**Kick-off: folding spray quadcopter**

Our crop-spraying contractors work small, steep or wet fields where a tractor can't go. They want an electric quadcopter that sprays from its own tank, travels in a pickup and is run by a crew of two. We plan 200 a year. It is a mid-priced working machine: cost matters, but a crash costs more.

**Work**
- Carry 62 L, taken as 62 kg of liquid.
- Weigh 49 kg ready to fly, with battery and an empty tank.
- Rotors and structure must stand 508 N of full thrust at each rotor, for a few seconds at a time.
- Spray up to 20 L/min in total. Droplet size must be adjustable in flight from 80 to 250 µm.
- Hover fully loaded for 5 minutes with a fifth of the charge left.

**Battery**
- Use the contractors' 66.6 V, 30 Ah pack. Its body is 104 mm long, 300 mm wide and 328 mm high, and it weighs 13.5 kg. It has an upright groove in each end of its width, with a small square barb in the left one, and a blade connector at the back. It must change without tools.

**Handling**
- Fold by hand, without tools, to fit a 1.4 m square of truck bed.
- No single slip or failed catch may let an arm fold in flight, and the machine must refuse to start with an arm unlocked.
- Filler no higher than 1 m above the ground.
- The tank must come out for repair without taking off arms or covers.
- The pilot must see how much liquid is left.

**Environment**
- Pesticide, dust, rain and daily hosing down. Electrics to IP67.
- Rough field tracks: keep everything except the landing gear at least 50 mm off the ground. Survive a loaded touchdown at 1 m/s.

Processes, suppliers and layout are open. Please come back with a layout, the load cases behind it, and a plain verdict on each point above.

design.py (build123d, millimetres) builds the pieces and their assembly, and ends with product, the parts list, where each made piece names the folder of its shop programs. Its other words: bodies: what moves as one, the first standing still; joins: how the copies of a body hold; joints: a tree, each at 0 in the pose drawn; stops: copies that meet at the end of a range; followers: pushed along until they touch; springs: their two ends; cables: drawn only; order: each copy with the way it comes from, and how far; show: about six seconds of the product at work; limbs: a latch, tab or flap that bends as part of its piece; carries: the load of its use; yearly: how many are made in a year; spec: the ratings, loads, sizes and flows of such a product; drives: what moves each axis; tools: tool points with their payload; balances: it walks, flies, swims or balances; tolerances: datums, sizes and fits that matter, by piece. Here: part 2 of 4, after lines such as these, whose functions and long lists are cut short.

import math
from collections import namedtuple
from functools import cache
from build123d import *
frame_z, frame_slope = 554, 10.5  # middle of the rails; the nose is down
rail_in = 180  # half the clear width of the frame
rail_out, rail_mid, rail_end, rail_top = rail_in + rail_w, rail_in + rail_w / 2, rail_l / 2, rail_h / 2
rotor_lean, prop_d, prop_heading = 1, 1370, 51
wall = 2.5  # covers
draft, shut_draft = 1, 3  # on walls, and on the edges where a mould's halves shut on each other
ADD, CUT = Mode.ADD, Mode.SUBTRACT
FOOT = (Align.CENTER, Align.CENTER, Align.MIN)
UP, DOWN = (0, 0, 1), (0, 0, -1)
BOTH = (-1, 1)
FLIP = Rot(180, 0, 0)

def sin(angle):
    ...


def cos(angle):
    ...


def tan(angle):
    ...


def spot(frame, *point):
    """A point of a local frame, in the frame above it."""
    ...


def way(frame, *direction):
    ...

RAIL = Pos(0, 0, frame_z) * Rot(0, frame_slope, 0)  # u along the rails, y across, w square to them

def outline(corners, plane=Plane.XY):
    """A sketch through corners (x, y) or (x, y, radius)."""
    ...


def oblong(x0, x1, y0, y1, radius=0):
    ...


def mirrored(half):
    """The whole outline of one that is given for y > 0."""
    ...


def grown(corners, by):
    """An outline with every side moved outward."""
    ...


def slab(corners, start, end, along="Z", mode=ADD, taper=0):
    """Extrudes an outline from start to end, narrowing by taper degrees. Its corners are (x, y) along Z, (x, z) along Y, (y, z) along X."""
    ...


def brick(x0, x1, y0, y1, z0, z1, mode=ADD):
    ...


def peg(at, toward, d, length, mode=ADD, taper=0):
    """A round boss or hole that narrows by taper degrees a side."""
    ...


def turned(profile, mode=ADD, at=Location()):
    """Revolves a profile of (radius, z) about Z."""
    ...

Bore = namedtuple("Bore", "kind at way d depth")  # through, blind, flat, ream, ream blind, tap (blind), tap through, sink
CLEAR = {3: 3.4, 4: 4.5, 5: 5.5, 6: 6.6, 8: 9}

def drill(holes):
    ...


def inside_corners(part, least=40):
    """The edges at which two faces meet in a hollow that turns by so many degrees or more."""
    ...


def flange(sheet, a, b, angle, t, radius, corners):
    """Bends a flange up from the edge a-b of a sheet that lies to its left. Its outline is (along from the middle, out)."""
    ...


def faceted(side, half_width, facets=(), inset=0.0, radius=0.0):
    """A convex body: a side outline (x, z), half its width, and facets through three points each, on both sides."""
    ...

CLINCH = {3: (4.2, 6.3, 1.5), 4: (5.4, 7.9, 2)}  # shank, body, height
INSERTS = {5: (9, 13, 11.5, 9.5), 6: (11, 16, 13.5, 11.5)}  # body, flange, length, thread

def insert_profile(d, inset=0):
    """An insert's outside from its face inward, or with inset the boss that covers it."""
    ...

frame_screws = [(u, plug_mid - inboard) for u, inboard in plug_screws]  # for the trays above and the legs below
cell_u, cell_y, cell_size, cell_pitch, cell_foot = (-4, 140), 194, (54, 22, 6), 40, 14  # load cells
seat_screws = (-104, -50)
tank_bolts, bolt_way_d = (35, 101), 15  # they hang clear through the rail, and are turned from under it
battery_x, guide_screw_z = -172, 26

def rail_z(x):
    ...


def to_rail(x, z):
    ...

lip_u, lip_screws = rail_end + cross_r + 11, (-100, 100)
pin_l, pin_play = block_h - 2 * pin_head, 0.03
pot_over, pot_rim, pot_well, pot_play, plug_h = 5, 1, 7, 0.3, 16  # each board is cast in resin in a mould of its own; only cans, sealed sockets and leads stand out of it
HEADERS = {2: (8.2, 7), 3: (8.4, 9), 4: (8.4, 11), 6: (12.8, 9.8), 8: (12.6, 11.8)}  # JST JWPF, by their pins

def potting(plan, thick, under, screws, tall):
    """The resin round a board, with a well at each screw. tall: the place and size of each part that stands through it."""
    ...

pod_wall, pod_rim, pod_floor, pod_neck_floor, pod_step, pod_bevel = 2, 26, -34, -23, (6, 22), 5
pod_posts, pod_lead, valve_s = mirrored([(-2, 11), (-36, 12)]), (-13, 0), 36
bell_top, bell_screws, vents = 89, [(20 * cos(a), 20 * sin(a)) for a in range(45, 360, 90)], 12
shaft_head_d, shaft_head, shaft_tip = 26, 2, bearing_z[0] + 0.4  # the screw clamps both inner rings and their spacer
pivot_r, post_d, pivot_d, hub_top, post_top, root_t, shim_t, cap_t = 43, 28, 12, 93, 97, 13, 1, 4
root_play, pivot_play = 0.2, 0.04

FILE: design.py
pivot_head_d, pivot_spigot_d, cap_seat = 16, 10, 2.5  # each blade turns on a steel pin, which the hub and the cap both hold in shear
blade_z, cap_z = post_top + shim_t + root_t / 2, post_top + root_t + root_play + 2 * shim_t
hub_holes = [*[Bore("through", (*p, hub_top), DOWN, CLEAR[5], 4) for p in bell_screws], *[Bore("ream", (s * pivot_r, 0, post_top), DOWN, pivot_d, post_top - bell_top) for s in BOTH]]
cap_holes = [h for s in BOTH for h in (Bore("flat", (s * pivot_r, 0, cap_t), DOWN, 15, cap_t - cap_seat), Bore("ream", (s * pivot_r, 0, cap_seat), DOWN, pivot_spigot_d, cap_seat))]


@cache
def make_blade_hub():
    with BuildPart() as hub:
        slab(mirrored([(pivot_r + post_d / 2, post_d / 2, 13.9), (30, post_d / 2, 9), (16, 23, 8), (-16, 23, 8), (-30, post_d / 2, 9), (-pivot_r - post_d / 2, post_d / 2, 13.9)]), bell_top, hub_top)
        for s in BOTH:
            peg((s * pivot_r, 0, hub_top), UP, post_d - 1, post_top - hub_top)
            peg((s * pivot_r, 0, bell_top), UP, pivot_head_d + 0.5, shaft_head, CUT)
        peg((0, 0, bell_top), UP, shaft_head_d + 0.1, shaft_head, CUT)
        drill(hub_holes)
    return hub.part


pivot_foot, pivot_shoulder, pivot_tip = bell_top + 0.1, bell_top + shaft_head, cap_z + cap_seat - 0.2
pivot_spigot_r, pivot_journal_r, pivot_seat_r = (pivot_spigot_d - pin_play) / 2, (pivot_d - pivot_play) / 2, pivot_d / 2 + 0.012
pivot_profile = [(pivot_spigot_r - 0.3, pivot_tip), (pivot_spigot_r, pivot_tip - 0.3), (pivot_spigot_r, cap_z), (pivot_journal_r - 0.2, cap_z), (pivot_journal_r, cap_z - 0.8), (pivot_journal_r, post_top + 0.5),
                 (pivot_seat_r, post_top), (pivot_seat_r, pivot_shoulder), (pivot_head_d / 2, pivot_shoulder), (pivot_head_d / 2, pivot_foot)]
pivot_hole = Bore("tap", (0, 0, pivot_tip), DOWN, 6, 12)


@cache
def make_blade_pin():
    """Hardened and ground, and pressed into the hub from below. The cap is screwed down on its shoulder, and takes a third of the blade's pull on its spigot."""
    with BuildPart() as pin:
        turned([(0, pivot_tip), *pivot_profile, (0, pivot_foot)])
        drill([pivot_hole])
    return pin.part


@cache
def make_blade_cap():
    with BuildPart() as cap:
        with BuildSketch():
            SlotCenterToCenter(2 * pivot_r, post_d + 2)
            SlotCenterToCenter(36, 12, mode=CUT)
        extrude(amount=cap_t)
        drill(cap_holes)
    return cap.part


# From the pivot: leading edge y and z, trailing edge y and z, thickness
blade_rows = [(8, 22, 0, -22, 0, 11), (30, 23, 0, -24, -2, 11), (62, 27, 0, -28, -9, 11), (108, 35, 1.5, -37, -17, 10), (162, 41, 2, -42, -24, 9.5), (245, 38, 2, -38, -20.5, 8.5),
              (345, 33, 2, -31, -15.5, 7.2), (450, 27, 2, -23, -10, 5.6), (540, 21, 2, -16, -5, 4), (605, 15, 1.5, -11, -2, 2.8), (prop_d / 2 - pivot_r, 4, 1, -7, 0.2, 1.6)]
# Share of the chord, share of the thickness. The section is thickest near its lift, so that the blade neither twists up nor flutters under 4000 rpm
AEROFOIL = [(0, 0), (0.06, 0.62), (0.24, 1), (0.5, 0.72), (0.76, 0.3), (1, 0)]
blade_camber, root_d, web_t = 0.035, 38, blade_rows[0][5]
blade_land, shank_lands = 0.9, {8: web_t, 30: 5, 62: 2}  # thickness of the edges; the shank is wide and blunt
root_web = mirrored([(blade_rows[0][0], blade_rows[0][1]), (6, blade_rows[0][1]), (-8, 15)])
eye_d = 16
root_ring, root_cord, root_floor = 21, 2.5, root_t / 2 - 1.8  # an O-ring sets the pivot's friction
root_groove = [(10, root_t / 2), (13.4, root_t / 2), (13.3, root_floor), (10.1, root_floor)]


# The section is too thick for one shot, so the skin is moulded over a warm spar of the same nylon
spar_share, spar_nose, spar_skin = 0.4, 0.07, 3.3
spar_ends = (0.92, 0.92, 0.78, 0.72, 0.7, 0.68, 0.62, 0.5)  # share of the chord, row by row
spar_scar = (spar_skin - root_d / 2 - 0.2, -12, -1.2, 1.2, -1.2, 1.2)  # where its gate is cut off
spar_rows, pip_rows, pip_d = blade_rows[:len(spar_ends)], blade_rows[2:7:2], 5  # pips centre the spar in the second mould


def blade_line(row, side, shape=AEROFOIL):
    """The upper (1), lower (-1) or mean (0) line of a section."""
    x, y0, z0, y1, z1, thick = row
    land, camber = shank_lands.get(x, blade_land), max(blade_camber * (y0 - y1 - 28) * (x not in shank_lands), 0)
    return [(x, y0 + (y1 - y0) * k, z0 + (z1 - z0) * k + 4 * camber * k * (1 - k) + side * (land + (thick - land) * full) / 2) for k, full in shape]


def spar_line(row, side):
    crest, end = AEROFOIL[2][0], spar_ends[spar_rows.index(row)]
    shape = [(k, p + (q - p) * (k - a) / (b - a)) for k in (spar_nose, crest, (crest + end) / 2, end) for (a, p), (b, q) in zip(AEROFOIL, AEROFOIL[1:]) if a < k <= b]
    return blade_line(row, side * spar_share, shape)


def spans(sections):
    """Those of the shank, and those of the aerofoil."""
    return sections[:len(shank_lands) + 1], sections[len(shank_lands):]


def wing(line, rows):
    sections = []
    for row in rows:
        with BuildLine() as section:
            upper, lower = line(row, 1), line(row, -1)
            for points in (upper, lower):
                Spline(*points)
            for k in (0, -1):
                Line(upper[k], lower[k])
        sections.append(Face(section.wire()))
    return spans(sections)


@cache
def spar_form():
    """The spar, with its pips left long."""
    half, root = spar_share * web_t / 2, spar_line(spar_rows[0], 0)
    with BuildPart() as spar:
        for span in wing(spar_line, spar_rows):
            loft(span)
        slab([root[0][:2], (-6, 13), (-6, -13), root[-1][:2]], -half, half)
        peg((0, 0, -half), UP, root_d - 2 * spar_skin, 2 * half)
        for row in pip_rows:
            for s in BOTH:
                peg(spar_line(row, 0)[1], (0, 0, s), pip_d, web_t, taper=3)
    return spar.part


@cache
def blade_form():
    with BuildPart() as blade:
        for span in wing(blade_line, blade_rows):
            loft(span)
        slab(root_web, -web_t / 2, web_t / 2)
        for s in BOTH:
            peg((0, 0, 0), (0, 0, s), root_d, root_t / 2, taper=2)
        peg((0, 0, root_t / 2), DOWN, eye_d, root_t, CUT)
        turned(root_groove, CUT)
    return blade.part


def handed(hand):
    """hand 1 turns anticlockwise, seen from above."""
    if hand < 0:
        mirror(about=Plane.XZ, mode=Mode.REPLACE)


@cache
def make_blade_spar(hand):
    with BuildPart() as spar:
        add(spar_form())
        add(blade_form(), mode=Mode.INTERSECT)
        handed(hand)
    return spar.part


@cache
def make_blade(hand):
    with BuildPart() as blade:
        add(blade_form())
        add(spar_form(), mode=CUT)
        brick(*spar_scar, CUT)
        handed(hand)
    return blade.part


# ---------------------------------------------------------------- atomizer, under each rear motor
fork_t, fork_half, fork_bolt_z, fork_bottom = 3, 22.6, -66, -88
fork_out, spacer_d = fork_half + fork_t - 0.4, 8  # a steel spacer takes the bolt's squeeze
spacer_hole = spacer_d + 0.2
fork_side = [(-78, pod_floor), (-77, pod_floor - 5), (-25, fork_bottom - 3, 25), (22, fork_bottom - 3, 25), (53, pod_floor - 5), (54, pod_floor)]
stalk_top, stalk_end = pod_floor - fork_t, -252
stalk_profile = [(21, stalk_top), (22, stalk_top - 1), (22, -92), (18.5, -105), (18.5, -194), (27, -219), (27, stalk_end)]
stalk_bore = [(19.5, stalk_top), (19, -91), (14.9, -105), (15.8, -195), (24.3, -220), (24.6, stalk_end)]
body_top, body_screw_z, guard_z, inlet_z, feed_r, hose_d = -242, -247, -302, -286, 15, 12
disc_z, disc_d, disc_shaft_d = (-305, -314), (66, 74), 5
disc_motor_d, disc_motor_h, disc_motor_screws = 42, 26, [(0, -12.5), (0, 12.5)]
disc_bearing_z, disc_seal_z = guard_z + 5, guard_z
stalk_vents, stalk_vent_size = 24, (3, 2)  # notches in the rim
stalk_rib_at, stalk_rib_z = 30, (-246, -220)  # the ribs near the parting lean the way that the mould opens


def fork_room():
    with BuildPart() as room:
        slab([(-fork_half + 0.6, stalk_top), (fork_half - 0.6, stalk_top), (fork_half + 0.1, fork_bottom - 12), (-fork_half - 0.1, fork_bottom - 12)], -100, 80, "X")
    return room.part


@cache
def make_stalk_fork():
    out = fork_out
    with BuildPart() as fork:
        slab(fork_side, -out, out, "Y")
        add(fork_room(), mode=CUT)
        fillet(inside_corners(fork.part), fork_t / 2)
        for s in BOTH:
            peg((0, s * out, fork_bolt_z), (0, s, 0), 34, 3, taper=10)
            slab(oblong(-40, 32, fork_bolt_z - 1, fork_bolt_z + 1), s * out, s * (out + 2), "Y", taper=5)
            peg((0, s * (out + 3), fork_bolt_z), (0, -s, 0), 22, 3, CUT, 10)
        fillet(inside_corners(fork.part), fork_t / 4)
        peg((0, -out, fork_bolt_z), (0, 1, 0), spacer_hole, 2 * out, CUT)
        drill([Bore("through", (*p, pod_floor), DOWN, d, fork_t) for p, d in (*[(p, CLEAR[4]) for p in pod_posts], (pod_lead, 8), ((valve_s, 0), 16.5))])
    return fork.part


stalk_holes = [*[Bore("through", (0, s * 22, fork_bolt_z), (0, -s, 0), spacer_hole, 5) for s in BOTH], *[Bore("through", (0, s * 27, body_screw_z), (0, -s, 0), CLEAR[3], 4) for s in BOTH]]


def stalk_notches():
    with BuildPart() as notches:
        with Locations((0, 0, stalk_end)), PolarLocations(stalk_profile[-1][0] - 1, stalk_vents):
            Box(6, *stalk_vent_size, align=FOOT)
    return notches.part


@cache
def make_stalk():
    with BuildPart() as stalk:
        turned([*stalk_profile, *stalk_bore[::-1]])
        for s in BOTH:
            slab([(-1, -238), (1, -238), (1, -212), (-1, -212)], s * 24.8, s * 28.5, "Y", taper=3)
            for x in (k * stalk_profile[-1][0] * cos(stalk_rib_at) for k in BOTH):
                slab(oblong(x - 1, x + 1, *stalk_rib_z), s * 11, s * 16.5, "Y", taper=3)
        add(stalk_notches(), mode=CUT)
        drill(stalk_holes)
    return stalk.part


body_upper = [(23.7, body_top), (24.3, body_top - 0.8), (24.3, stalk_end), (27, stalk_end)]
body_lower = [(27, -272), (25, -274), (25, guard_z + 5), (30, guard_z + 2.5), (45, guard_z + 2), (45, guard_z)]
body_bore = [(8.5, guard_z), (7.996, guard_z + 0.5), (7.996, disc_bearing_z + 5), (6, disc_bearing_z + 5), (6, body_top)]  # K7 for the 625 bearing and its seal
body_holes = [*[Bore("tap", (0, s * 24.3, body_screw_z), (0, -s, 0), 3, 6.5) for s in BOTH], Bore("tap", (25, 0, inlet_z), (-1, 0, 0), 10, 8), Bore("blind", (feed_r, 0, guard_z), UP, 7, inlet_z - guard_z + 2),
              *[h for p in disc_motor_screws for h in (Bore("through", (*p, body_top), DOWN, CLEAR[3], 12), Bore("flat", (*p, guard_z), UP, 6.5, body_top - guard_z - 12))]]


@cache
def make_atomizer_body():
    """Carries motor, bearing and seal; the spray that runs through it cools the motor, and plugs shut the screws' holes."""
    with BuildPart() as body:
        turned([*body_upper, *body_lower, *body_bore])
        drill(body_holes)
    return body.part


@cache
def make_disc_motor():
    with BuildPart() as case:
        turned([(2.6, body_top), (disc_motor_d / 2, body_top), (disc_motor_d / 2, body_top + disc_motor_h - 3), (disc_motor_d / 2 - 3, body_top + disc_motor_h), (0, body_top + disc_motor_h),
                (0, body_top + disc_motor_h - 4), (9.5, body_top + disc_motor_h - 4), (9.5, body_top + 4), (2.6, body_top + 4)])
        drill([Bore("through", (*p, body_top), UP, 3, 7) for p in disc_motor_screws])
    return case.part


disc_seat, disc_nut_z = -308, -318
disc_pips = [(s * 8, 0) for s in BOTH]  # one takes the gate, clear of the nut, and the other balances it


@cache
def make_disc_shaft():
    with BuildPart() as shaft:
        turned([(0, disc_nut_z - 4), (2, disc_nut_z - 4), (2, disc_nut_z + 0.5), (disc_shaft_d / 2, disc_nut_z + 0.5), (disc_shaft_d / 2, body_top + 4.1), (9, body_top + 4.1), (9, body_top + disc_motor_h - 4.1), (0, body_top + disc_motor_h - 4.1)])
        brick(2, 3, -3, 3, disc_nut_z, disc_seat, CUT)
    return shaft.part


@cache
def make_spray_disc():
    with BuildPart() as disc:
        turned([(0, disc_seat), (5, disc_seat), (5.2, disc_z[1] + 2), (disc_d[1] / 2 - 0.3, disc_z[1] + 2), (disc_d[1] / 2, disc_z[1]), (12, disc_z[1]), (10.5, disc_z[1] - 2), (5.5, disc_z[1] - 2), (5, disc_nut_z), (0, disc_nut_z)])
        with BuildSketch(Plane.XY.offset(disc_z[1] + 2)) as foot:
            Polygon((22, -0.9), (disc_d[1] / 2 - 0.8, -0.9), (disc_d[1] / 2 - 0.8, 0.9), (22, 0.9), align=None)
        vane = loft([foot.sketch, outline(oblong(26, disc_d[0] / 2, -0.6, 0.6), Plane.XY.offset(disc_z[0]))], mode=Mode.PRIVATE)
        with PolarLocations(0, 24):
            add(vane)
        for p in disc_pips:
            peg((*p, disc_nut_z), UP, 2.5, disc_z[1] - disc_nut_z, taper=-5)
        with BuildSketch(Plane.XY.offset(disc_nut_z)):
            Circle(disc_shaft_d / 2 + 0.03)
            split(bisect_by=Plane.YZ.offset(2.03), keep=Keep.BOTTOM)
        extrude(amount=disc_seat - disc_nut_z, mode=CUT)
    return disc.part


elbow_top, valve_end, valve_inlet_z, push_in = -272, -50, -11, 8  # every port is a push-in socket for the 12 mm hose


@cache
def make_inlet_elbow():
    with BuildPart() as elbow:
        peg((valve_s, 0, inlet_z - 8), UP, 16, elbow_top - inlet_z + 8)
        peg((25, 0, inlet_z), (1, 0, 0), 13, valve_s - 25)
        peg((25, 0, inlet_z), (-1, 0, 0), 10, 6)
        peg((valve_s, 0, elbow_top), DOWN, hose_d, push_in, CUT)
        peg((valve_s, 0, elbow_top), DOWN, 8, elbow_top - inlet_z + 4, CUT)
        peg((valve_s, 0, inlet_z), (-1, 0, 0), 7, 20, CUT)
    return elbow.part


@cache
def make_spray_valve():
    """Solenoid valve in the rear pod, drawn open."""
    floor = pod_floor + pod_wall
    with BuildPart() as valve:
        slab(oblong(valve_s - 12, valve_s + 14, -14, 14, 3), floor, 2)
        peg((valve_s, 0, 2), UP, 22, 9)
        peg((valve_s, 0, floor), DOWN, 16, floor - valve_end)
        peg((valve_s - 12, 0, valve_inlet_z), (-1, 0, 0), 18, 12)
        peg((valve_s - 24, 0, valve_inlet_z), (1, 0, 0), hose_d, push_in, CUT)
        peg((valve_s, 0, valve_end), UP, hose_d, push_in, CUT)
        peg((valve_s, 0, valve_end), UP, 8, valve_inlet_z - valve_end + 4, CUT)
        peg((valve_s, 0, valve_inlet_z), (-1, 0, 0), 8, 24, CUT)
    return valve.part


# ---------------------------------------------------------------- tank, in the product's frame
tank_wall, tank_r, tank_half, tank_waist = 3, 6, 228, 165  # widths
tank_back, tank_front, tank_top, roof_slope = -108, 252, 807, 9
eave_z, belly_back, belly_front, shoulder_w = 777, -72, 174, 45
ridge = tank_half - (tank_top - eave_z) / tan(roof_slope)
keel = [(-38, 153), (138, 101)]
front_corner = [(172, tank_half), (tank_front, 128)]
panels = [[(24, 520), (24, 449), (186, 421), (186, 500)], [(24, 423), (24, 221), (112, 259), (112, 407)], [(24, 199), (24, 169), (112, 143), (112, 237)]]
panel_depth, step_depth, back_step, seat_recess = 5, 3, -15, (-12, 206, 643)
bulge_y, bulge_half, bulge_top = -112, 46, 538  # the bulge at the back is on the right only, so that the mould opens
roof_back, cove_size = -50, 5
shoulder_notch, notch_y = [(76, 30), (110, 30), (98, 58), (84, 58)], 218  # (u, w), in the bevel of the shoulder
cap_y, neck_d, neck_h, spout_d, spout_foot, filler_d, cap_pitch = 122, 138, 38, 122, 12, 104, 5  # thread M138 x 5, which opens in three turns
spout_r = 3.5  # both spouts end in a flat land for their welds
NECK = Pos(0, cap_y, tank_top - (cap_y - ridge) * tan(roof_slope)) * Rot(-roof_slope, 0, 0)
outlet_x, outlet_d, outlet_end, outlet_z = 16, 39, 118, (80, 129)
pump_z, pump_d, pump_screw_x, pump_screws_y = 103, 48, 54, (56, 112)
meter_z, meter_x, meter_y, meter_ear = (309, 395), -93, 30, 52
level_z = (182, 252)
keel_slope = math.degrees(math.atan2(keel[0][1] - keel[1][1], keel[1][0] - keel[0][0]))


def on_keel(x):
    return x, keel[0][1] - (x - keel[0][0]) * tan(keel_slope)


KEEL = Pos(pump_screw_x, 0, on_keel(pump_screw_x)[1]) * Rot(0, keel_slope, 0)
bearer_u, bearer_y, bearer_t, bearer_slot = (-30, 168), (171, 213), 4, (10, 7)  # the slots take up the tank's shrinkage
bearer_w = shoulder_w - bearer_t
# Moulded-in brass inserts
tank_seats = [Bore("tap", spot(RAIL, u, s * cell_y, shoulder_w), way(RAIL, *UP), 6, INSERTS[6][3]) for u in tank_bolts for s in BOTH]
pump_seats = [Bore("tap", spot(KEEL, 0, s * y, 0), way(KEEL, *UP), 5, INSERTS[5][3]) for s in BOTH for y in pump_screws_y]
meter_seats = [Bore("tap", Vector(belly_back, s * meter_ear, sum(meter_z) / 2), Vector(1, 0, 0), 5, INSERTS[5][3]) for s in BOTH]
level_seats = [Bore("tap", Vector(belly_front, 0, z), Vector(-1, 0, 0), 5, INSERTS[5][3]) for z in level_z]


def upright(a, b):
    return (*a, 0), (*b, 0), (*a, 100)


def behind_corner(by):
    return upright(*[(x - by, y) for x, y in front_corner])


def sloped(x, y, w):
    """A point at a height above the middle of the rails."""
    return x, y, rail_z(x) + w / cos(frame_slope)


def tank_head(inset):
    """The wide part above the frame, recessed for the seats."""
    back, front = (sloped(x, 0, shoulder_w)[::2] for x in (tank_back, tank_front))
    side = [back, (tank_back, eave_z), (roof_back, tank_top), (105, tank_top), (234, 753), (tank_front, 710), front]
    cheek, brow, temple = (126, tank_half, 765), (250, 131, 717), (143, 140, 791)
    x, y, z = seat_recess
    with BuildPart() as head:
        add(faceted(side, tank_half, [behind_corner(0), upright((-78, tank_half), (tank_back, tank_half - 17)), ((0, ridge, tank_top), (0, tank_half, eave_z), (50, ridge, tank_top)),
                                      ((172, tank_half, 649), cheek, brow), (cheek, brow, temple), ((97, tank_half, eave_z), cheek, temple),
                                      (sloped(0, tank_half, shoulder_w + 13), sloped(99, tank_half, shoulder_w + 13), sloped(0, tank_half - 13, shoulder_w))], inset, tank_r))
        recess = grown([(-140, 560), (x, 560), (x, z, 20), (tank_back + 16, z), (-140, z + 30)], 1.3 * inset)
        for s in BOTH:
            loft([outline(grown(recess, by), Plane.XZ.offset(-s * at)) for by, at in ((-9, y - 14), (18, y + 28))], ruled=True, mode=CUT)
            slab(grown([tuple(spot(RAIL, u, 0, w))[::2] for u, w in shoulder_notch], 1 + inset), s * (tank_half + 1), s * (notch_y - inset), "Y", CUT, 10)
        add(faceted([back, (tank_back, z + 30), (x + 20, z + 30), sloped(x + 20, 0, shoulder_w)[::2]], y, [], inset, tank_r))
    return head.part


def tank_form(inset):
    """The tank's outside, or with its wall as inset the room in it."""
    def pocket(plane, corners):
        """The wall builds up a little over its rim."""
        rim = grown(corners, 1 + 0.55 * inset)
        loft([outline(grown(rim, -panel_depth - 1), plane.offset(-panel_depth - 1.12 * inset)), outline(rim, plane.offset(1 - inset))], ruled=True, mode=CUT)

    toe = ((144, tank_waist, 135), (84, tank_waist, 118), (138, 138, 101))
    cove = [sloped(x, tank_waist + y, shoulder_w - cove_size + y) for x, y in ((0, 0), (100, 0), (0, 10))]
    with BuildPart() as form:
        add(tank_head(inset))
        # belly, chest, and the cove under the shoulder
        add(faceted([(belly_back, 195), (-39, 154), (10, 141), (10, 640), (belly_back, 640)], tank_waist - step_depth, [], inset, tank_r))
        add(faceted([on_keel(-36), keel[1], (belly_front, 113), (belly_front, 640), (-36, 640)], tank_waist,
                    [upright((144, tank_waist), (belly_front, 135)), upright((back_step, tank_waist), (back_step - 2 * step_depth, tank_waist - step_depth)), toe], inset, tank_r))
        add(faceted([(90, 400), (150, 305), (tank_front - 0.5, 389), (tank_front - 0.5, 620), (90, 620)], tank_waist - 0.5,
                    [behind_corner(0.5), ((144, tank_waist, 337), (218, tank_waist, 400), (belly_front, 139, 325))], inset, tank_r))
        add(faceted([sloped(x, 0, shoulder_w + w)[::2] for x, w in ((belly_back + 18, -30), (belly_back - 28, 20), (240, 20), (240, -30))], tank_half, [cove, behind_corner(1)], inset))
        with Locations((0, bulge_y, 0)):
            add(faceted([(tank_back + 1, 505), (-52, 449), (-30, 449), (-30, bulge_top + 42), (tank_back + 1, bulge_top)], bulge_half, [upright((-68, bulge_half), (tank_back, 14))], inset, tank_r))
        pocket(Plane((-94, bulge_y - 25, 517), (0, 0, 1), (-4, -5, 0)), oblong(-7, 7, -8, 8, 6))
        for s in BOTH:
            for panel in panels:
                pocket(Plane((0, s * tank_waist, 0), (1, 0, 0), (0, s, 0)), [(x, -s * z, 11) for x, z in panel])
            for z in level_z:
                pocket(Plane((161, s * 148, z), (0, 0, 1), (1, s, 0)), oblong(-16, 16, -12, 12, 7))
        with Locations((0, cap_y / 2, 0)):  # a saddle lets the mould draw off the neck
            add(faceted([(-96, 760), (roof_back - 11, tank_top - 11 * (tank_top - eave_z) / (roof_back - tank_back)), (roof_back, tank_top), (59, tank_top), (106, 760)], cap_y / 2 - 2, [], inset, tank_r))
        for at, d, foot, high in ((NECK, spout_d, spout_foot, neck_h), (Pos(outlet_x, 0, 0) * FLIP, outlet_d, -outlet_z[1], -outlet_end)):
            r, root, top = d / 2 - inset, foot - 0.4 * inset, high - inset
            turned([(0, root - 28), (r + 28, root - 28), (r, root), (r, top, spout_r), (0, top)], at=at)  # the powder fills the corner inside
        for h in tank_seats + pump_seats + meter_seats + level_seats:
            turned(insert_profile(h.d, inset), CUT, Plane(h.at, z_dir=h.way).location)
    return form.part


tank_openings = [Bore("through", (outlet_x, 0, outlet_end), UP, 22, tank_wall + 1), Bore("through", spot(NECK, 0, 0, neck_h), way(NECK, *DOWN), filler_d, tank_wall + 1)]


@cache
def make_tank():
    with BuildPart() as tank:
        add(tank_form(0))
        add(tank_form(tank_wall), mode=CUT)
        drill(tank_openings)
    return tank.part


cap_d, cap_z0, cap_roof, cap_top, cap_thread, cap_flutes, cap_bore, vent_d = 170, 12, 47, 50, 17, 16, 132.6, 8  # on the neck
gasket_t, gasket_squeeze, squeeze = 4, 0.3, 0.2  # gaskets are drawn free: the cap's sponge takes 130 N, the drain's rubber gives a fifth
ring_top, ring_nose, screen_flange, weld_play = cap_roof - gasket_t * (1 - gasket_squeeze), 130, 1.5, 1.5
screen_z, ring_thread_top = neck_h + 3, 32
ring_profile = [(ring_nose / 2, ring_top), (ring_nose / 2, ring_thread_top + 4), (neck_d / 2, ring_thread_top), (neck_d / 2, spout_foot)]
ring_mouth = [(ring_nose / 2 - 3.5, ring_top), (ring_nose / 2 - 3.5, screen_z), (filler_d / 2, screen_z), (filler_d / 2, neck_h)]
ring_skirt = [(spout_d / 2 + weld_play, spout_foot), (spout_d / 2 + weld_play, neck_h - 2), (spout_d / 2 + weld_play - 2, neck_h), (filler_d / 2 - 1, neck_h)]


@cache
def make_neck_ring():
    """Its flange is hot-plate welded on the spout's end, so the spout's diameter needn't fit. It carries the cap's thread, and its nose meets the gasket."""
    with BuildPart() as ring:
        turned([*ring_profile, *ring_skirt[:-1], *ring_mouth[::-1]])
    return ring.part


cap_thread_top = cap_roof - 5


@cache
def make_tank_cap(threaded=True):
    """Moulded plain; the thread is cut afterwards."""
    with BuildPart() as cap:
        turned([(0, cap_top), (cap_d / 2 - 3.4, cap_top, 2), (cap_d / 2 - 2.8, cap_z0), (cap_d / 2 - 5, cap_z0), (cap_d / 2 - 5.7, cap_roof), (neck_d / 2 + 3.1, cap_roof), (neck_d / 2 + 2.8, cap_thread),
                *([(neck_d / 2, cap_thread), (neck_d / 2, cap_thread_top)] if threaded else [(cap_bore / 2 + 0.3, cap_thread)]), (cap_bore / 2, cap_thread_top), (cap_bore / 2 - 0.06, cap_roof), (0, cap_roof)])
        rib = loft([outline(oblong(cap_d / 2 - 4.5, cap_d / 2, -4, 4), Plane.XY.offset(cap_z0)), outline(oblong(cap_d / 2 - 4.5, cap_d / 2 - 0.7, -3.3, 3.3), Plane.XY.offset(cap_top - 2))], mode=Mode.PRIVATE)
        with PolarLocations(0, cap_flutes):
            add(rib)
        peg((0, 0, cap_top), DOWN, vent_d, cap_top - cap_roof, CUT)
    return cap.part


@cache
def make_vent_valve():
    """A duckbill lets air in and no spray out, drawn open."""
    r = vent_d / 2
    with BuildPart() as valve:
        turned([(r - 1, cap_top + 1), (r + 2, cap_top + 1), (r + 2, cap_top), (r + 0.15, cap_top), (r + 0.15, cap_roof), (r + 0.6, cap_roof), (r - 1.2, cap_roof - 9), (r - 1.8, cap_roof - 9), (r - 1, cap_roof)])
    return valve.part

@cache
def make_filler_screen():
    with BuildPart() as screen:
        rim = ring_mouth[0][0] - 2
        turned([(0, -50), (43, -50), (filler_d / 2 - 1, screen_z), (rim, screen_z), (rim, screen_z + screen_flange), (filler_d / 2 - 2.5, screen_z + screen_flange), (41.8, -48.6), (0, -48.6)])
        with Locations((0, 0, -4)), PolarLocations(47, 6):
            Box(30, 30, 64, mode=CUT)
    return screen.part


drain_d, drain_pitch, port_d = 30, 1.5, 16  # thread M30 x 1.5 and the pumps' ports
outlet_profile = [(19, outlet_z[0]), (23, outlet_z[0] + 9), (23, outlet_z[1])]
outlet_bore = [(outlet_d / 2 + 1, outlet_z[1]), (outlet_d / 2 + 1, outlet_end), (11, outlet_end), (11, outlet_end - 2.5), (13, outlet_end - 2.5), (13, 94), (drain_d / 2, 94), (drain_d / 2, outlet_z[0] + 2), (drain_d / 2 + 0.3, outlet_z[0] + 1.7), (drain_d / 2 + 0.3, outlet_z[0])]
outlet_ports = [Bore("ream", (0, s * 23, pump_z), (0, -s, 0), port_d, 14) for s in BOTH]


@cache
def make_outlet():
    """Its shoulder is hot-plate welded on the end of the tank's stub, in a jig that clocks the ports. It feeds both pumps and takes the drain knob."""
    with BuildPart() as outlet:
        turned([*outlet_profile, *outlet_bore])
        drill(outlet_ports)
    return outlet.part


knob_z, knob_d, knob_seal, strainer_d, knob_top = 65, 46, 2, 20, 89


@cache
def make_drain_knob():
    face = outlet_z[0] - knob_seal
    with BuildPart() as knob:
        turned([(knob_d / 2 - 2.3, knob_z), (knob_d / 2 - 2, face), (drain_d / 2, face), (drain_d / 2 - 0.12, knob_top), (drain_d / 2 - 3, knob_top), (drain_d / 2 - 3.3, face),
                (0, face), (0, face - 3), (knob_d / 2 - 5, face - 3), (knob_d / 2 - 4.7, knob_z)])
        rib = loft([outline(oblong(knob_d / 2 - 4, knob_d / 2 + 0.6, -1.7, 1.7), Plane.XY.offset(knob_z)), outline(oblong(knob_d / 2 - 4, knob_d / 2 + 1, -2, 2), Plane.XY.offset(face))], mode=Mode.PRIVATE)
        with PolarLocations(0, 8):
            add(rib)
    return knob.part


@cache
def make_strainer():
    face = outlet_z[0] - knob_seal
    with BuildPart() as strainer:
        turned([(strainer_d / 2 - 1, face), (drain_d / 2 - 3.27, face), (drain_d / 2 - 3.03, face + 9), (strainer_d / 2, face + 10), (strainer_d / 2, 113), (12.9, 113), (12.9, 115), (strainer_d / 2 - 1, 115)])
        with Locations((0, 0, 101)), PolarLocations(strainer_d / 2, 4):
            Box(6, 8, 20, mode=CUT)
    return strainer.part


pump_head, pump_end, pump_foot, pump_barb = (26, 66), 132, 4, (-24, 44)
spigot_d, spigot_y = 13, 13


@cache
def make_port_seal():
    """Top-hat grommet round a pump's spigot, drawn free."""
    bore, r, face = spigot_d / 2 - 0.35, port_d / 2, outlet_profile[-1][0]
    with BuildPart() as seal:
        turned([(bore, spigot_y), (r, spigot_y), (r, face), (r + 2, face), (r + 2, face + 2), (spigot_d / 2 + 0.3, face + 2), (bore, face)])
    return seal.part


@cache
def make_pump(side):
    """Diaphragm pump with its brushless motor and driver; its spigot is sealed in the outlet."""
    across = (0, side, 0)
    foot = [spot(KEEL, x, 0, z) for x, z in ((-62, 0), (12, 0), (12, -pump_foot), (-20, -pump_foot), (-24, -12), (-58, -12))]
    with BuildPart() as pump:
        peg((outlet_x, side * pump_head[0], pump_z), across, pump_d, pump_head[1] - pump_head[0])
        peg((outlet_x, side * pump_head[1], pump_z), across, pump_d - 3, pump_end - pump_head[1])
        slab([(p.X, p.Z) for p in foot], side * (pump_head[0] + 4), side * (pump_end - 8), "Y")
        peg((outlet_x, side * spigot_y, pump_z), across, spigot_d, pump_head[0] - spigot_y)
        peg((outlet_x, side * pump_barb[1], pump_z), (-1, 0, 0), 18, outlet_x - pump_barb[0])
        peg((pump_barb[0], side * pump_barb[1], pump_z), (1, 0, 0), hose_d, 2 * push_in, CUT)
        peg((outlet_x, side * spigot_y, pump_z), across, 10, pump_barb[1] - 8, CUT)
        peg((outlet_x, side * pump_barb[1], pump_z), (-1, 0, 0), 9, outlet_x - pump_barb[0], CUT)
        peg((outlet_x, side * 54, pump_z), across, 25, pump_end - 58, CUT)
        peg((outlet_x, side * (pump_end - 4), pump_z), across, 4, 4, CUT)  # breather
        drill([Bore("through", spot(KEEL, 0, side * y, 0), way(KEEL, *DOWN), 7, pump_foot) for y in pump_screws_y])
    return pump.part


@cache
def make_pump_rotor():
    with BuildPart() as rotor:
        for start, end, d in ((54.1, 58, 24.8), (58, 66, 8), (66, 72, 24.8), (72, 120, 22), (120, pump_end - 4.1, 24.8)):
            peg((0, 0, start), UP, d, end - start)
        peg((1.5, 0, 59), UP, 18, 6)
    return rotor.part


meter_nut = 18
ear_slot = (9, CLEAR[5])  # the ears of meter and gauge are slotted, since the tank's shrinkage scatters its inserts by 1.6


@cache
def make_flow_meter():
    with BuildPart() as meter:
        slab(oblong(-110, belly_back - 3, -meter_ear + 7, meter_ear - 7, 3), *meter_z)
        slab(oblong(-meter_ear - 7, meter_ear + 7, meter_seats[0].at.Z - 10, meter_seats[0].at.Z + 10, 5), belly_back, belly_back - 4, "X")
        for s in BOTH:
            peg((meter_x, s * meter_y, meter_z[0] - meter_nut), UP, 24, meter_z[1] - meter_z[0] + 2 * meter_nut)
            peg((meter_x, s * meter_y, meter_z[0] - meter_nut), UP, 9, meter_z[1] - meter_z[0] + 2 * meter_nut, CUT)
            peg((meter_x, s * meter_y, meter_z[0] - meter_nut), UP, hose_d, 2 * push_in, CUT)
            peg((meter_x, s * meter_y, meter_z[1] + meter_nut), DOWN, hose_d, 2 * push_in, CUT)
        with BuildSketch(Plane.YZ.offset(belly_back)), Locations([(h.at.Y, h.at.Z) for h in meter_seats]):
            SlotOverall(*ear_slot)
        extrude(amount=-4, mode=CUT)
    return meter.part


@cache
def make_level_gauge():
    with BuildPart() as gauge:
        slab(oblong(-11, 11, level_z[0] - 15, level_z[1] + 15, 5), belly_front, belly_front + 2, "X")
        slab(oblong(-9, 9, level_z[0] + 8, level_z[1] - 8, 3), belly_front + 2, belly_front + 4, "X")
        with BuildSketch(Plane.YZ.offset(belly_front)), Locations([(0, z) for z in level_z]):
            SlotOverall(*ear_slot, rotation=90)
        extrude(amount=2, mode=CUT)
    return gauge.part


bearer_holes = [h for u in cell_u for h in (Bore("through", (u, cell_y, shoulder_w), DOWN, CLEAR[5], bearer_t), Bore("sink", (u, cell_y, shoulder_w), DOWN, 11.4, 3))]


@cache
def make_tank_bearer(side, drilled=True):
    """Spreads two load cells' push along the tank's shoulder."""
    with BuildPart() as bearer:
        slab([(u, side * y, r) for u, y, r in oblong(*bearer_u, *bearer_y, 6)], bearer_w, shoulder_w)
        with BuildSketch(Plane.XY.offset(bearer_w)), Locations([(u, side * cell_y) for u in tank_bolts]):
            SlotOverall(*bearer_slot, rotation=90)
        extrude(amount=bearer_t, mode=CUT)
        if drilled:
            drill(bearer_holes_on(side))
    return bearer.part


def bearer_holes_on(side):
    return [h._replace(at=(h.at[0], side * h.at[1], h.at[2])) for h in bearer_holes]


@cache
def make_load_cell():
    """A beam on two feet. The feet are screwed to the rail and the middle to the bearer, so that no screw spans the beam.
    It is safe to 300 kg; a loaded landing at 1 m/s puts up to 230 kg on it."""
    x, y, z = cell_size[0] / 2, cell_size[1] / 2, cell_size[2]
    with BuildPart() as cell:
        slab([(-x, 0), (cell_foot - x, 0), (cell_foot - x, 1), (x - cell_foot, 1), (x - cell_foot, 0), (x, 0), (x, z - 1), (6, z - 1), (6, z), (-6, z), (-6, z - 1), (-x, z - 1)], -y, y, "Y")
        drill([Bore("through", (0, 0, 0), UP, 5, z), *[Bore(kind, (s * cell_pitch / 2, 0, z - 1), DOWN, d, deep) for s in BOTH for kind, d, deep in (("through", CLEAR[5], z), ("sink", 11.4, 3))]])
    return cell.part


bolt_l, bolt_collar_d, bolt_collar, bolt_stem_d, bolt_key, bolt_key_depth = 14, 12, 3, 7, 4, 4
bolt_end = -rail_top - bearer_w
bolt_stem = [(bolt_stem_d / 2 - 0.4, bolt_end), (bolt_stem_d / 2, bolt_end + 0.4), (bolt_stem_d / 2, -bolt_collar - 2), (bolt_collar_d / 2, -bolt_collar), (bolt_collar_d / 2, 0)]
bolt_shank = [(1.8, bolt_l), (3, bolt_l - 1.6), (3, 0)]


@cache
def make_tank_bolt():
    """Its collar clamps the bearer to an insert, and its stem ends flush with the rail's underside. With all four drawn, the tank lifts out."""
    with BuildPart() as bolt:
        turned([(0, bolt_end), *bolt_stem, *bolt_shank[::-1], (0, bolt_l)])
        with BuildSketch(Plane.XY.offset(bolt_end)):
            RegularPolygon(bolt_key / 2, 6, major_radius=False)
        extrude(amount=bolt_key_depth, mode=CUT)
        peg((0, 0, bolt_end), UP, bolt_key, bolt_key_depth + 1, CUT)
    return bolt.part


seat_t, seat_top, seat_x = 2, 635, (-110, -28)


@cache
def make_tank_seat(side):
    """Guides the tank's shoulder as it is lowered."""
    y, floor = rail_out - 2 * seat_t, Plane.XY.offset(rail_top)
    (u0, w0), (u1, w1) = (to_rail(x, seat_top) for x in seat_x)
    a, b = (x / cos(frame_slope) - (rail_top + 2 * seat_t) * tan(frame_slope) for x in seat_x)
    middle, root = (a + b) / 2, rail_top + 2 * seat_t
    with BuildPart() as seat:
        slab([(a, side * y), (a, side * rail_in, 3), (b, side * rail_in, 3), (b, side * y)], rail_top, rail_top + seat_t)
        ends = ((b, y), (a, y)) if side > 0 else ((a, -y), (b, -y))
        flange(floor, *ends, 90, seat_t, seat_t, [(side * (u - middle), w - root, *r) for u, w, *r in ((a, root), (b, root), (u1, w1, 3), (u0, w0, 3))])
        drill([Bore("through", (u, side * cell_y, rail_top), UP, CLEAR[5], seat_t) for u in seat_screws])
    return seat.part


# ---------------------------------------------------------------- battery, about its own upright axis
battery_l, battery_half, battery_z, battery_head = 104, 150, (409, 737), 699  # width
groove_half, groove_deep, guide_z = 23, 6, (523, 682)
guide_peak = 4
catch_z, catch_t, catch_half, catch_foot = 618, 0.8, 11, 13  # one leaf, on the left, snaps over a square barb: a thumb frees it while the other hand lifts
catch_lean, catch_leaf, catch_flare, catch_tab, catch_open = 5.5, 36, 55, 26, 5.5
barb_z, barb_h, barb_half, lead_in = (653, 663), 2.5, 6, (6, 20)
socket_x, socket_z, blade_y = (-262, -234), (648, 690), 22
grip_half, grip_deep = (46, 55), 30  # room for a gloved hand on both sides of the handle


def guide_side(half, foot):
    """A guide, or its groove in the battery, whose end rests on it."""
    return [(-half, foot), (half, foot), (half, guide_z[1] - guide_peak * half / groove_half), (0, guide_z[1]), (-half, guide_z[1] - guide_peak * half / groove_half)]


@cache
def make_battery():
    x, y, floor = battery_l / 2, battery_half, battery_half - groove_deep
    plan = lambda c: mirrored([(x, y - c), (x - c, y), (-x + c, y), (-x, y - c)])
    with BuildPart() as battery:
        slab(plan(3), battery_z[0], battery_head)
        slab(plan(9), battery_head, battery_z[1])
        slab(oblong(socket_x[0] - battery_x - 2, -x, -44, 44, 2), socket_z[1], battery_z[1] - 2)
        slab([(-18, battery_z[1]), (-16, battery_z[1] + 12, 2), (12, battery_z[1] + 12, 2), (14, battery_z[1])], -70, 70, "Y")
        slab(oblong(-40, 40, battery_head - 24, battery_head, 3), x, x + 2, "X")
        brick(-grip_half[0], grip_half[0], -grip_half[1], grip_half[1], battery_z[1] - grip_deep, battery_z[1] + 2, CUT)
        brick(-26, 26, -y, y, battery_z[0], battery_z[0] + 7, CUT)
        for s in BOTH:
            slab(guide_side(groove_half, battery_z[0]), s * floor, s * y, "Y", CUT)
            slab([(s * floor, battery_z[0] + 7 + lead_in[1]), (s * (floor - lead_in[0]), battery_z[0] + 7), (s * floor, battery_z[0] + 7)], -groove_half, groove_half, "X", CUT)
            brick(-36, -12, s * (y - 2), s * y, 719, 729, CUT)
            brick(sum(socket_x) / 2 - battery_x - 8.1, sum(socket_x) / 2 - battery_x + 8.1, s * blade_y - 1.52, s * blade_y + 1.52, socket_z[1], socket_z[1] + 22, CUT)
        slab([(floor, barb_z[0]), (floor + barb_h, barb_z[1] - 2), (floor + barb_h, barb_z[1]), (floor, barb_z[1])], -barb_half, barb_half, "X")
        for k in range(-3, 4):
            for s in BOTH:
                brick(s * (x - 3), s * x, k * 36 - 9, k * 36 + 9, 440, 640, CUT)
    return battery.part


guide_in, guide_slot, guide_pocket, catch_floor = battery_half - groove_deep + 0.3, 18, rail_in - 6, battery_half - groove_deep + 4.5
catch_screws, guide_lead = [(s * catch_half / 2, catch_z + 6) for s in BOTH], (2.5, 8)
guide_holes = [*[h for s in BOTH for z in [rail_z(battery_x) + s * guide_screw_z] for h in (Bore("through", (0, guide_in, z), (0, 1, 0), CLEAR[5], rail_in - guide_in), Bore("flat", (0, guide_in, z), (0, 1, 0), 9.5, rail_in - guide_in - 10))],
               *[Bore("blind", (x, catch_floor, z), (0, 1, 0), 2.2, 10) for x, z in catch_screws]]


@cache
def make_battery_guide():
    """It serves both sides."""
    half, middle = groove_half - 0.3, rail_z(battery_x)
    with BuildPart() as guide:
        slab(guide_side(half, guide_z[0]), guide_in, rail_in, "Y")
        slab([(guide_in, guide_z[1] - guide_lead[1]), (guide_in + guide_lead[0], guide_z[1]), (guide_in, guide_z[1])], -half, half, "X", CUT)
        slab(oblong(154, rail_in + 9, middle - guide_slot, middle + guide_slot, 4.5), -half, half, "X", CUT)
        slab(oblong(-catch_half - 1.5, catch_half + 1.5, catch_z - 2, guide_z[1] + 9, 3.5), guide_in, catch_floor, "Y", CUT)
        slab(oblong(-catch_half - 1.5, catch_half + 1.5, catch_z + catch_foot + 2, guide_z[1] + 9, 4.5), guide_in, guide_pocket, "Y", CUT)
        slab(oblong(-half + 5, half - 5, guide_z[0] + 5, middle - 36, 4.5), guide_in, guide_pocket, "Y", CUT)
        drill(guide_holes)
    return guide.part


@cache
def make_battery_catch():
    """The barb's square face pulls along the leaf, so no load opens it; a thumb on the tab does."""
    sheet, side, root = Plane((0, catch_floor, 0), (1, 0, 0), (0, -1, 0)), (-catch_half, catch_half), catch_z + catch_foot
    with BuildPart() as catch:
        slab([(side[0], catch_z, 2), (side[1], catch_z, 2), (side[1], root), (side[0], root)], catch_floor, catch_floor - catch_t, "Y")
        leaf = flange(sheet, (side[1], root), (side[0], root), catch_lean, catch_t, 4, oblong(*side, 0, catch_leaf))
        flange(leaf, (side[1], catch_leaf), (side[0], catch_leaf), -catch_flare, catch_t, 4, [(side[0], 0), (side[1], 0), (side[1], catch_tab, 4), (side[0], catch_tab, 4)])
        top = barb_z[1] - root + 0.1
        extrude(outline(oblong(-barb_half - 1, barb_half + 1, top - 12, top, 0.5), leaf), catch_t, dir=leaf.z_dir, mode=CUT)
        drill([Bore("through", (x, catch_floor, z), (0, -1, 0), 3.2, catch_t) for x, z in catch_screws])
    return catch.part


socket_screws = [(s * 11, 668) for s in BOTH]  # (y, z)


@cache
def make_battery_socket():
    with BuildPart() as socket:
        slab(oblong(*socket_x, -40, 40, 4), *socket_z)
        for s in BOTH:
            slab([(sum(socket_x) / 2 + x, socket_z[1] + z) for x, z in ((-8, 0), (8, 0), (8, 17), (5, 20), (-5, 20), (-8, 17))], s * blade_y - 1.5, s * blade_y + 1.5, "Y")
        drill([Bore("through", (socket_x[0], y, z), (1, 0, 0), 4, 10) for y, z in socket_screws])
    return socket.part


# ---------------------------------------------------------------- trays, on the rails
tray_t, tray_r = 2, 3
tray_top, tray_bend, tray_sheet = rail_top + tray_t, tray_t + tray_r, Plane.XY.offset(rail_top)
tab_w, tab_top = 48, 55  # upturned tabs take the covers' screws
nose_screws_u, tail_screws_u = (204, 225), (-232,)
tail_tab_top, tail_tab_w = 54, 47.5
tray_screws = mirrored(frame_screws)
fc_at, fc_size, gel_t = (292, 0), (60, 76, 26), 3
radio_at, radio_size, backup_at, backup_size = (300, 84), (56, 44, 18), (300, -84), (56, 44, 24)
nose_ports = [*[(274, s * 132) for s in BOTH], (385, 0)]
pdb_at, pdb_size, pdb_drop, pdb_t = (-277, 0), (76, 220), 10, 2.4
pdb_screws = [(x, y) for x in (-30, 30) for y in (-70, 70)]
pdb_pad_y, pdb_pads_x, pdb_feed, pdb_plug, pdb_radar_x = 98, {1: (28, 9.5), -1: (-28, -9.5)}, (23, 30), (0, 46), -28
pdb_lead_d, pdb_feed_d = 5.5, 8.5
pdb_leads = [(x, s * pdb_pad_y) for pair in pdb_pads_x.values() for x in pair for s in BOTH]
pdb_plugs = {"pumps": pdb_plug, "meter": (-27, 52), "dose board": (pdb_plug[0], -pdb_plug[1]), "stern radar": (pdb_radar_x, 0)}
pdb_pins, pdb_converter, pdb_diode, pdb_can, pdb_can_d = {"pumps": 8, "meter": 4, "dose board": 8, "stern radar": 4}, (-3, 0), (23, 0), (0, 70), 16
power_socket, power_pin, power_plug = (14, 10), (5.7, 12), (16, 16, 26)  # diameter and height; the plug's reach
dose_at, dose_size, dose_t, dose_lift = (-328, 0), (76, 124), 1.6, 8
dose_screws = [(x, y) for x in (-33, 33) for y in (-57, 57)]
dose_plug_y, dose_feed, dose_can = 53, (20, 8), (10, -20)  # the battery's plug mirrors the feed
dose_plugs = {"lock sensor": (-22, dose_plug_y), "motor board": (-9, dose_plug_y), "trunk": (6, dose_plug_y), "rear cell": (21, dose_plug_y), "front cell": (32, 41), "RTK module": (30, 26)}  # on each side
bus_pins = 6  # every CAN socket has one pin-out, and no other lead fits it
dose_pins = {"lock sensor": 3, "motor board": bus_pins, "trunk": bus_pins, "rear cell": 4, "front cell": 4, "RTK module": bus_pins}
pdb_plan, dose_plan = (oblong(-x / 2, x / 2, -y / 2, y / 2, 3) for x, y in (pdb_size, dose_size))
tail_ports = [(-292, s * 132) for s in BOTH]
socket_tab_half, port_hole = 18, 28


def unit_screws(at, size):
    return [(at[0] + s * (size[0] / 2 - 8), at[1]) for s in BOTH]


def down_through(points, d):
    return [Bore("through", (*p, tray_top), DOWN, d, tray_t) for p in points]


def side_tabs(u0, u1, top, screws, w):
    y, half, high = rail_out - tray_bend, (u1 - u0) / 2, top - rail_top - tray_bend
    for ends in (((u1, y), (u0, y)), ((u0, -y), (u1, -y))):
        flange(tray_sheet, *ends, 90, tray_t, tray_r, [(-half, 0), (half, 0), (half, high, 3), (-half, high, 3)])
    drill([Bore("through", (u, -rail_out, w), (0, 1, 0), CLINCH[4][0], 2 * rail_out) for u in screws])


@cache
def make_nose_tray():
    y = rail_out - tray_bend
    with BuildPart() as tray:
        slab(mirrored([(463, 36, 8), (436, 92, 30), (348, 163, 30), (rail_end, 170), (rail_end, y, 4), (236, y), (197, y), (197, 201), (252, 128, 10)]), rail_top, tray_top)
        side_tabs(197, 236, tab_top, nose_screws_u, tab_w)
        drill([*down_through(tray_screws, CLEAR[6]), *down_through([(lip_u, y) for y in lip_screws] + unit_screws(radio_at, radio_size) + unit_screws(backup_at, backup_size), CLEAR[4]),
               *down_through(nose_ports, port_hole)])
    return tray.part


@cache
def make_tail_tray():
    y, lean = rail_out - tray_bend, 90 + frame_slope
    root = (socket_x[0] - tray_bend - (rail_top + tray_bend) * sin(frame_slope)) / cos(frame_slope)
    with BuildPart() as tray:
        slab(mirrored([(root, socket_tab_half), (root - 4, socket_tab_half, 1), (root - 4, socket_tab_half + 3, 1), (root + 4, socket_tab_half + 3), (root + 4, 46, 4), (-240, 46, 3), (-240, 158, 6), (-218, 184), (-218, y), (-246, y),
                       (-rail_end - 8, y, 4), (-rail_end - 8, 200), (-366, 160, 8), (-392, 138, 8)]), rail_top, tray_top)
        side_tabs(-246, -218, tail_tab_top, tail_screws_u, tail_tab_w)
        flange(tray_sheet, (root, -socket_tab_half), (root, socket_tab_half), lean, tray_t, tray_r, [(-socket_tab_half, 0), (socket_tab_half, 0), (socket_tab_half, 29, 4), (-socket_tab_half, 29, 4)])
        drill([*down_through([(-u, y) for u, y in tray_screws], CLEAR[6]), *down_through([(-lip_u, y) for y in lip_screws], CLEAR[4]), *down_through(tail_ports, port_hole),
               *down_through([(at[0] + x, y) for at, screws in ((pdb_at, pdb_screws), (dose_at, dose_screws)) for x, y in screws], 4.2),
               *[Bore("through", spot(RAIL.inverse(), socket_x[0], y, z), way(RAIL.inverse(), -1, 0, 0), CLEAR[4], tray_t) for y, z in socket_screws]])
    return tray.part


@cache
def make_power_board():
    with BuildPart() as board:
        slab(pdb_plan, 0, pdb_t)
        drill([Bore("through", (*p, 0), UP, d, pdb_t) for points, d in ((pdb_screws, 3.2), (pdb_leads, pdb_lead_d), (mirrored([pdb_feed]), pdb_feed_d)) for p in points])
    return board.part


@cache
def make_dose_board():
    with BuildPart() as board:
        slab(dose_plan, 0, dose_t)
        drill([Bore("through", (*p, 0), UP, 3.2, dose_t) for p in dose_screws])
    return board.part


pot_under = 3  # covers the clipped leads


@cache
def make_power_potting():
    with BuildPart() as resin:
        potting(pdb_plan, pdb_t, pot_under, pdb_screws, [*[(p, HEADERS[pdb_pins[name]]) for name, p in pdb_plugs.items()], (pdb_converter, (25.4, 50.8))])
        drill([Bore("through", (*p, pdb_t), UP, d, pot_over) for points, d in ((pdb_leads, power_socket[0]), (mirrored([pdb_can]), pdb_can_d)) for p in points])
        drill([Bore("through", (*p, 0), DOWN, 10, pot_under) for p in mirrored([pdb_feed])])
        for (x, y), w, l in ((pdb_diode, 3.2, 4.7), *[(p, 10.2, 8.3) for p in mirrored([pdb_can])]):  # it covers the diode and the cans' feet
            brick(x - w, x + w, y - l, y + l, pdb_t, pdb_t + 2.6, CUT)
    return resin.part


@cache
def make_dose_potting():
    plugs = [(dose_feed, pdb_pins["dose board"]), ((dose_feed[0], -dose_feed[1]), bus_pins), *[(p, dose_pins[name]) for name, at in dose_plugs.items() for p in mirrored([at])]]
    with BuildPart() as resin:
        potting(dose_plan, dose_t, pot_under, dose_screws, [(p, HEADERS[pins]) for p, pins in plugs])
        peg((*dose_can, dose_t), UP, 6.3, pot_over, CUT)
    return resin.part


@cache
def make_power_socket():
    """Its tail is soldered into the power board; a flat keys the plug."""
    with BuildPart() as socket:
        peg((0, 0, 0), DOWN, pdb_lead_d - 0.1, pdb_t)
        peg((0, 0, 0), UP, *power_socket)
        peg((0, 0, power_socket[1]), UP, *power_pin)
        brick(-3, 3, -3, -2.3, power_socket[1], power_socket[1] + power_pin[1], CUT)
    return socket.part


@cache
def make_power_plug():
    """Crimped on an arm's lead, which leaves along y; it passes through the hinge."""
    d, high, reach = power_plug
    with BuildPart() as plug:
        peg((0, 0, power_socket[1]), UP, d, high)
        peg((0, 0, power_socket[1] + high / 2), (0, 1, 0), d - 3, reach)
        peg((0, 0, power_socket[1]), UP, power_pin[0] - 0.04, power_pin[1] + 0.5, CUT)
        brick(-3, 3, -3, -2.3, power_socket[1], power_socket[1] + power_pin[1] + 0.5)
    return plug.part


@cache
def make_cased_unit(size, tapped=True, ribs=True):
    """A bought unit in its case."""
    x, y, z = size[0] / 2, size[1] / 2, size[2]
    with BuildPart() as unit:
        slab(oblong(-x, x, -y, y, 4), 0, z)
        if ribs:
            with Locations((0, 0, z)), GridLocations(8, 1, int(size[0] // 8) - 1, 1):
                Box(3, 2 * y - 10, 4, mode=CUT)
        if tapped:
            drill([Bore("through", (*p, 0), UP, 4, 8) for p in unit_screws((0, 0), size)])
    return unit.part


@cache
def make_damper_pad():
    with BuildPart() as pad:
        Box(fc_size[0] - 4, fc_size[1] - 4, gel_t, align=FOOT)
    return pad.part


@cache
def make_grommet(hole, t):
    r = hole / 2
    with BuildPart() as grommet:
        turned([(r - 1.8, -1.5), (r + 0.7, -1.5), (r + 0.7, 0), (r, 0), (r, t), (r + 3, t), (r + 2, t + 2), (r - 1.8, t + 2)])
    return grommet.part


# ---------------------------------------------------------------- covers, in the product's frame
def rail_line(x, w):
    return x, rail_z(x) + w / cos(frame_slope)


# x, then the crown's z, the shoulder's y, the crease's y and z, and the flare's y and z
nose_rows = [(170, 654, 158, 172, 614, 217, 578), (226, 651, 156, 170, 609, 217, 573), (266, 645, 148, 162, 602, 210, 563), (302, 636, 134, 149, 591, 192, 550), (342, 621, 116, 132, 572, 169, 536),
             (380, 600, 98, 116, 549, 146, 519), (412, 576, 80, 100, 524, 122, 500), (442, 546, 58, 80, 497, 94, 478), (461, 516, 40, 62, 470, 72, 455), (474, 488, 26, 48, 445, 56, 432)]
nose_rim = [(140, 548), (266, 548), rail_line(274, tray_top), rail_line(520, tray_top)]
flank_y = rail_out + wall + 0.1
nose_gap, radar_x, radar_d, radar_seat, radar_top = 4, 370, 76, 629, 707
radar_screws, switch_x = [(radar_x + 22 * cos(a), 22 * sin(a)) for a in (0, 120, 240)], 274
nose_side_holes = [Bore("through", spot(RAIL, u, s * (rail_out + 6), tab_w), (0, -s, 0), CLEAR[4], 6) for u in nose_screws_u for s in BOTH]


def below(rim):
    with BuildPart() as room:
        slab([*rim, (rim[-1][0], 200), (rim[0][0], 200)], -300, 300, "Y")
    return room.part


def flank(z, inset=0.0):
    """Two points (y, z) of a cover's side, which lies on its tab at the height z."""
    return [(flank_y - inset - k * tan(0.6), z + k) for k in (-200, 200)]


def nose_form(inset):
    sections = []
    for k, (x, crown, ys, yc, zc, yf, zf) in enumerate(nose_rows):
        a, b = nose_rows[max(k - 1, 0)], nose_rows[min(k + 1, len(nose_rows) - 1)]
        down, aside = (inset * math.hypot(1, (b[i] - a[i]) / (b[0] - a[0])) for i in (1, 3))
        half = [(yf + 3 - aside, zf - 150), (yf - aside, zf - 0.45 * down), (yc - 0.8 * aside, zc - 0.8 * down), (ys - 0.9 * aside, crown - 5 - 0.6 * down), (ys - 12 - 0.3 * aside, crown - down)]
        sections.append(outline(half + [(-y, z) for y, z in half[::-1]], Plane.YZ.offset(x)))
    (x0, y0), (x1, y1) = front_corner
    tank = grown(mirrored([(x1, y1), (2 * x0 - x1, 2 * y0 - y1)]), nose_gap + inset)
    with BuildPart() as form:
        loft(sections)
        side = flank(spot(RAIL, nose_screws_u[0], 0, tab_w).Z, inset)
        slab(side + [(-y, z) for y, z in side[::-1]], 100, 500, "X", Mode.INTERSECT)
        peg((radar_x, 0, radar_seat - inset), DOWN, radar_d - 2 - 2 * inset, 60, taper=-draft)
        loft([outline(grown(tank, k), Plane.XY.offset(z)) for z, k in ((500, -0.8), (700, 2.8))], ruled=True, mode=CUT)
    return form.part


def under_nose():
    with BuildPart() as room:
        add(below(nose_rim))
        rails = outline(oblong(130, 250, -rail_out - 0.1, rail_out + 0.1), Plane(RAIL).offset(tray_top))
        extrude(rails, -40, taper=-shut_draft - 0.5)
    return room.part


@cache
def make_nose_cover(drilled=True):
    with BuildPart() as cover:
        add(nose_form(0))
        add(nose_form(wall), mode=CUT)
        add(under_nose(), mode=CUT)
        fillet([edge for edge in inside_corners(cover.part, 30) if edge.bounding_box().max.Z > nose_rows[2][-1]], wall / 2)
        drill([Bore("through", (*p, radar_seat), DOWN, d, wall) for p, d in (*[(p, CLEAR[4]) for p in radar_screws], ((radar_x, 0), 14))])
        if drilled:
            drill([*nose_side_holes, switch_hole])
    return cover.part


SWITCH = Pos(switch_x, 0, 643.5) * Rot(0, 12, 0)
switch_hole = Bore("through", spot(SWITCH, 0, 0, 2), way(SWITCH, *DOWN), 12, 7)


@cache
def make_safety_switch():
    with BuildPart() as switch:
        turned([(0, -18), (6, -18), (6.03, 0.2), (7.5, 0.2), (7.5, 2), (4.5, 2), (4.5, 4), (0, 4)])
    return switch.part


@cache
def make_nose_radar():
    with BuildPart() as radar:
        turned([(0, radar_seat), (radar_d / 2, radar_seat), (radar_d / 2, radar_seat + 9), (34, radar_seat + 12), (33, radar_top, 2), (0, radar_top)])
        drill([Bore("through", (x - radar_x, y, radar_seat), UP, 4, 8) for x, y in radar_screws])
    return radar.part


tub_half, tub_step, nose_tub_floor, tail_tub_floor, tail_x = 164, rail_end + 1, 417, 521, -380
chin = [(410, nose_tub_floor), (464, 487)]
CAMERA = Pos(chin[1][0], 0, chin[1][1]) * Rot(0, 90 + math.degrees(math.atan2(chin[1][0] - chin[0][0], chin[1][1] - chin[0][1])), 0) * Pos(29, 0, 0)  # its Z looks out
nose_tub_side = [(268, 565), (256, nose_tub_floor), *chin, (474, 530)]
camera_screws, terrain_x, terrain_screws, chin_screws = [(0, s * 22) for s in BOTH], (298, 348), [(306, 0), (340, 0)], [(380, s * 22) for s in BOTH]
chin_port, tail_radar_screws = 398, [(s * 50, 545) for s in BOTH]  # (y, z)
tub_drains, tub_drain_d = {1: mirrored([(270, 110), (368, 52)]), -1: mirrored([(-362, 122), (-278, 138)])}, 6  # in the corners of each floor
strake_y, strake_h, strake_foot = (57, 69), 1.2, 426  # a rib up each side of the chin; it runs straight to the rim


def tub_form(end, inset):
    def leaning(a, b, w=0):
        """A wall through two (u, y) at the rails' level w, with draft."""
        return [tuple(spot(RAIL, *p)) for p in ((*a, w), (*b, w), (a[0], a[1] - 4, w - 100))]

    if end > 0:
        return faceted(nose_tub_side, tub_half + 9, [leaning((262, tub_half), (345, tub_half), rail_top), leaning((348, 162), (436, 92), rail_top), leaning((436, 92), (463, 38), rail_top),
                                            ((362, 148, 487), (386, 60, nose_tub_floor + 6), (444, 80, 487)), ((270, 160, 440), (340, 160, 440), (300, 125, nose_tub_floor))], inset, 4)
    side = [(tail_x, 700), (tail_x, tail_tub_floor), (-262, tail_tub_floor), (-229, 640), (-229, 700)]
    return faceted(side, tub_half + 9, [leaning((-240, tub_half), (-360, tub_half), rail_top), ((-358, 162, 650), (tail_x, 138, 650), (-356, 156, tail_tub_floor))], inset, 6)


def tub_room(end):
    """What lies over a tub's rim: it reaches the tray beyond the cross member, and stays under the rails before it."""
    with BuildPart() as room:
        rim = [(150, -rail_top - 1), (tub_step, -rail_top - 1), (tub_step + 4, rail_top), (520, rail_top), (520, 200), (150, 200)]
        extrude(outline([(end * u, w) for u, w in rim], Plane(RAIL * Plane.XZ.location)), 300, both=True)
    return room.part


def tub_holes(end):
    drains = [Bore("through", (*p, nose_tub_floor if end > 0 else tail_tub_floor), UP, tub_drain_d, wall) for p in tub_drains[end]]
    if end > 0:
        return [*drains, *[Bore("through", (*p, nose_tub_floor), UP, d, wall) for p, d in (*[(p, CLEAR[4]) for p in terrain_screws + chin_screws], ((sum(terrain_x) / 2, 0), 8), ((chin_port, 0), 8))],
                *[Bore("through", spot(CAMERA, *p, 0), way(CAMERA, *DOWN), d, wall) for p, d in (*[(p, CLEAR[4]) for p in camera_screws], ((0, 0), 8))]]
    return [*drains, *[Bore("through", (tail_x, y, z), (1, 0, 0), d, wall) for (y, z), d in (*[(p, CLEAR[4]) for p in tail_radar_screws], ((0, 545), 8))]]


def chin_strakes():
    with BuildPart() as strakes:
        for s in BOTH:
            slab(oblong(chin_screws[0][0] - 20, 520, *[s * y for y in strake_y]), nose_tub_side[0][1], strake_foot, taper=draft)
        add(tub_form(1, -strake_h), mode=Mode.INTERSECT)
    return strakes.part
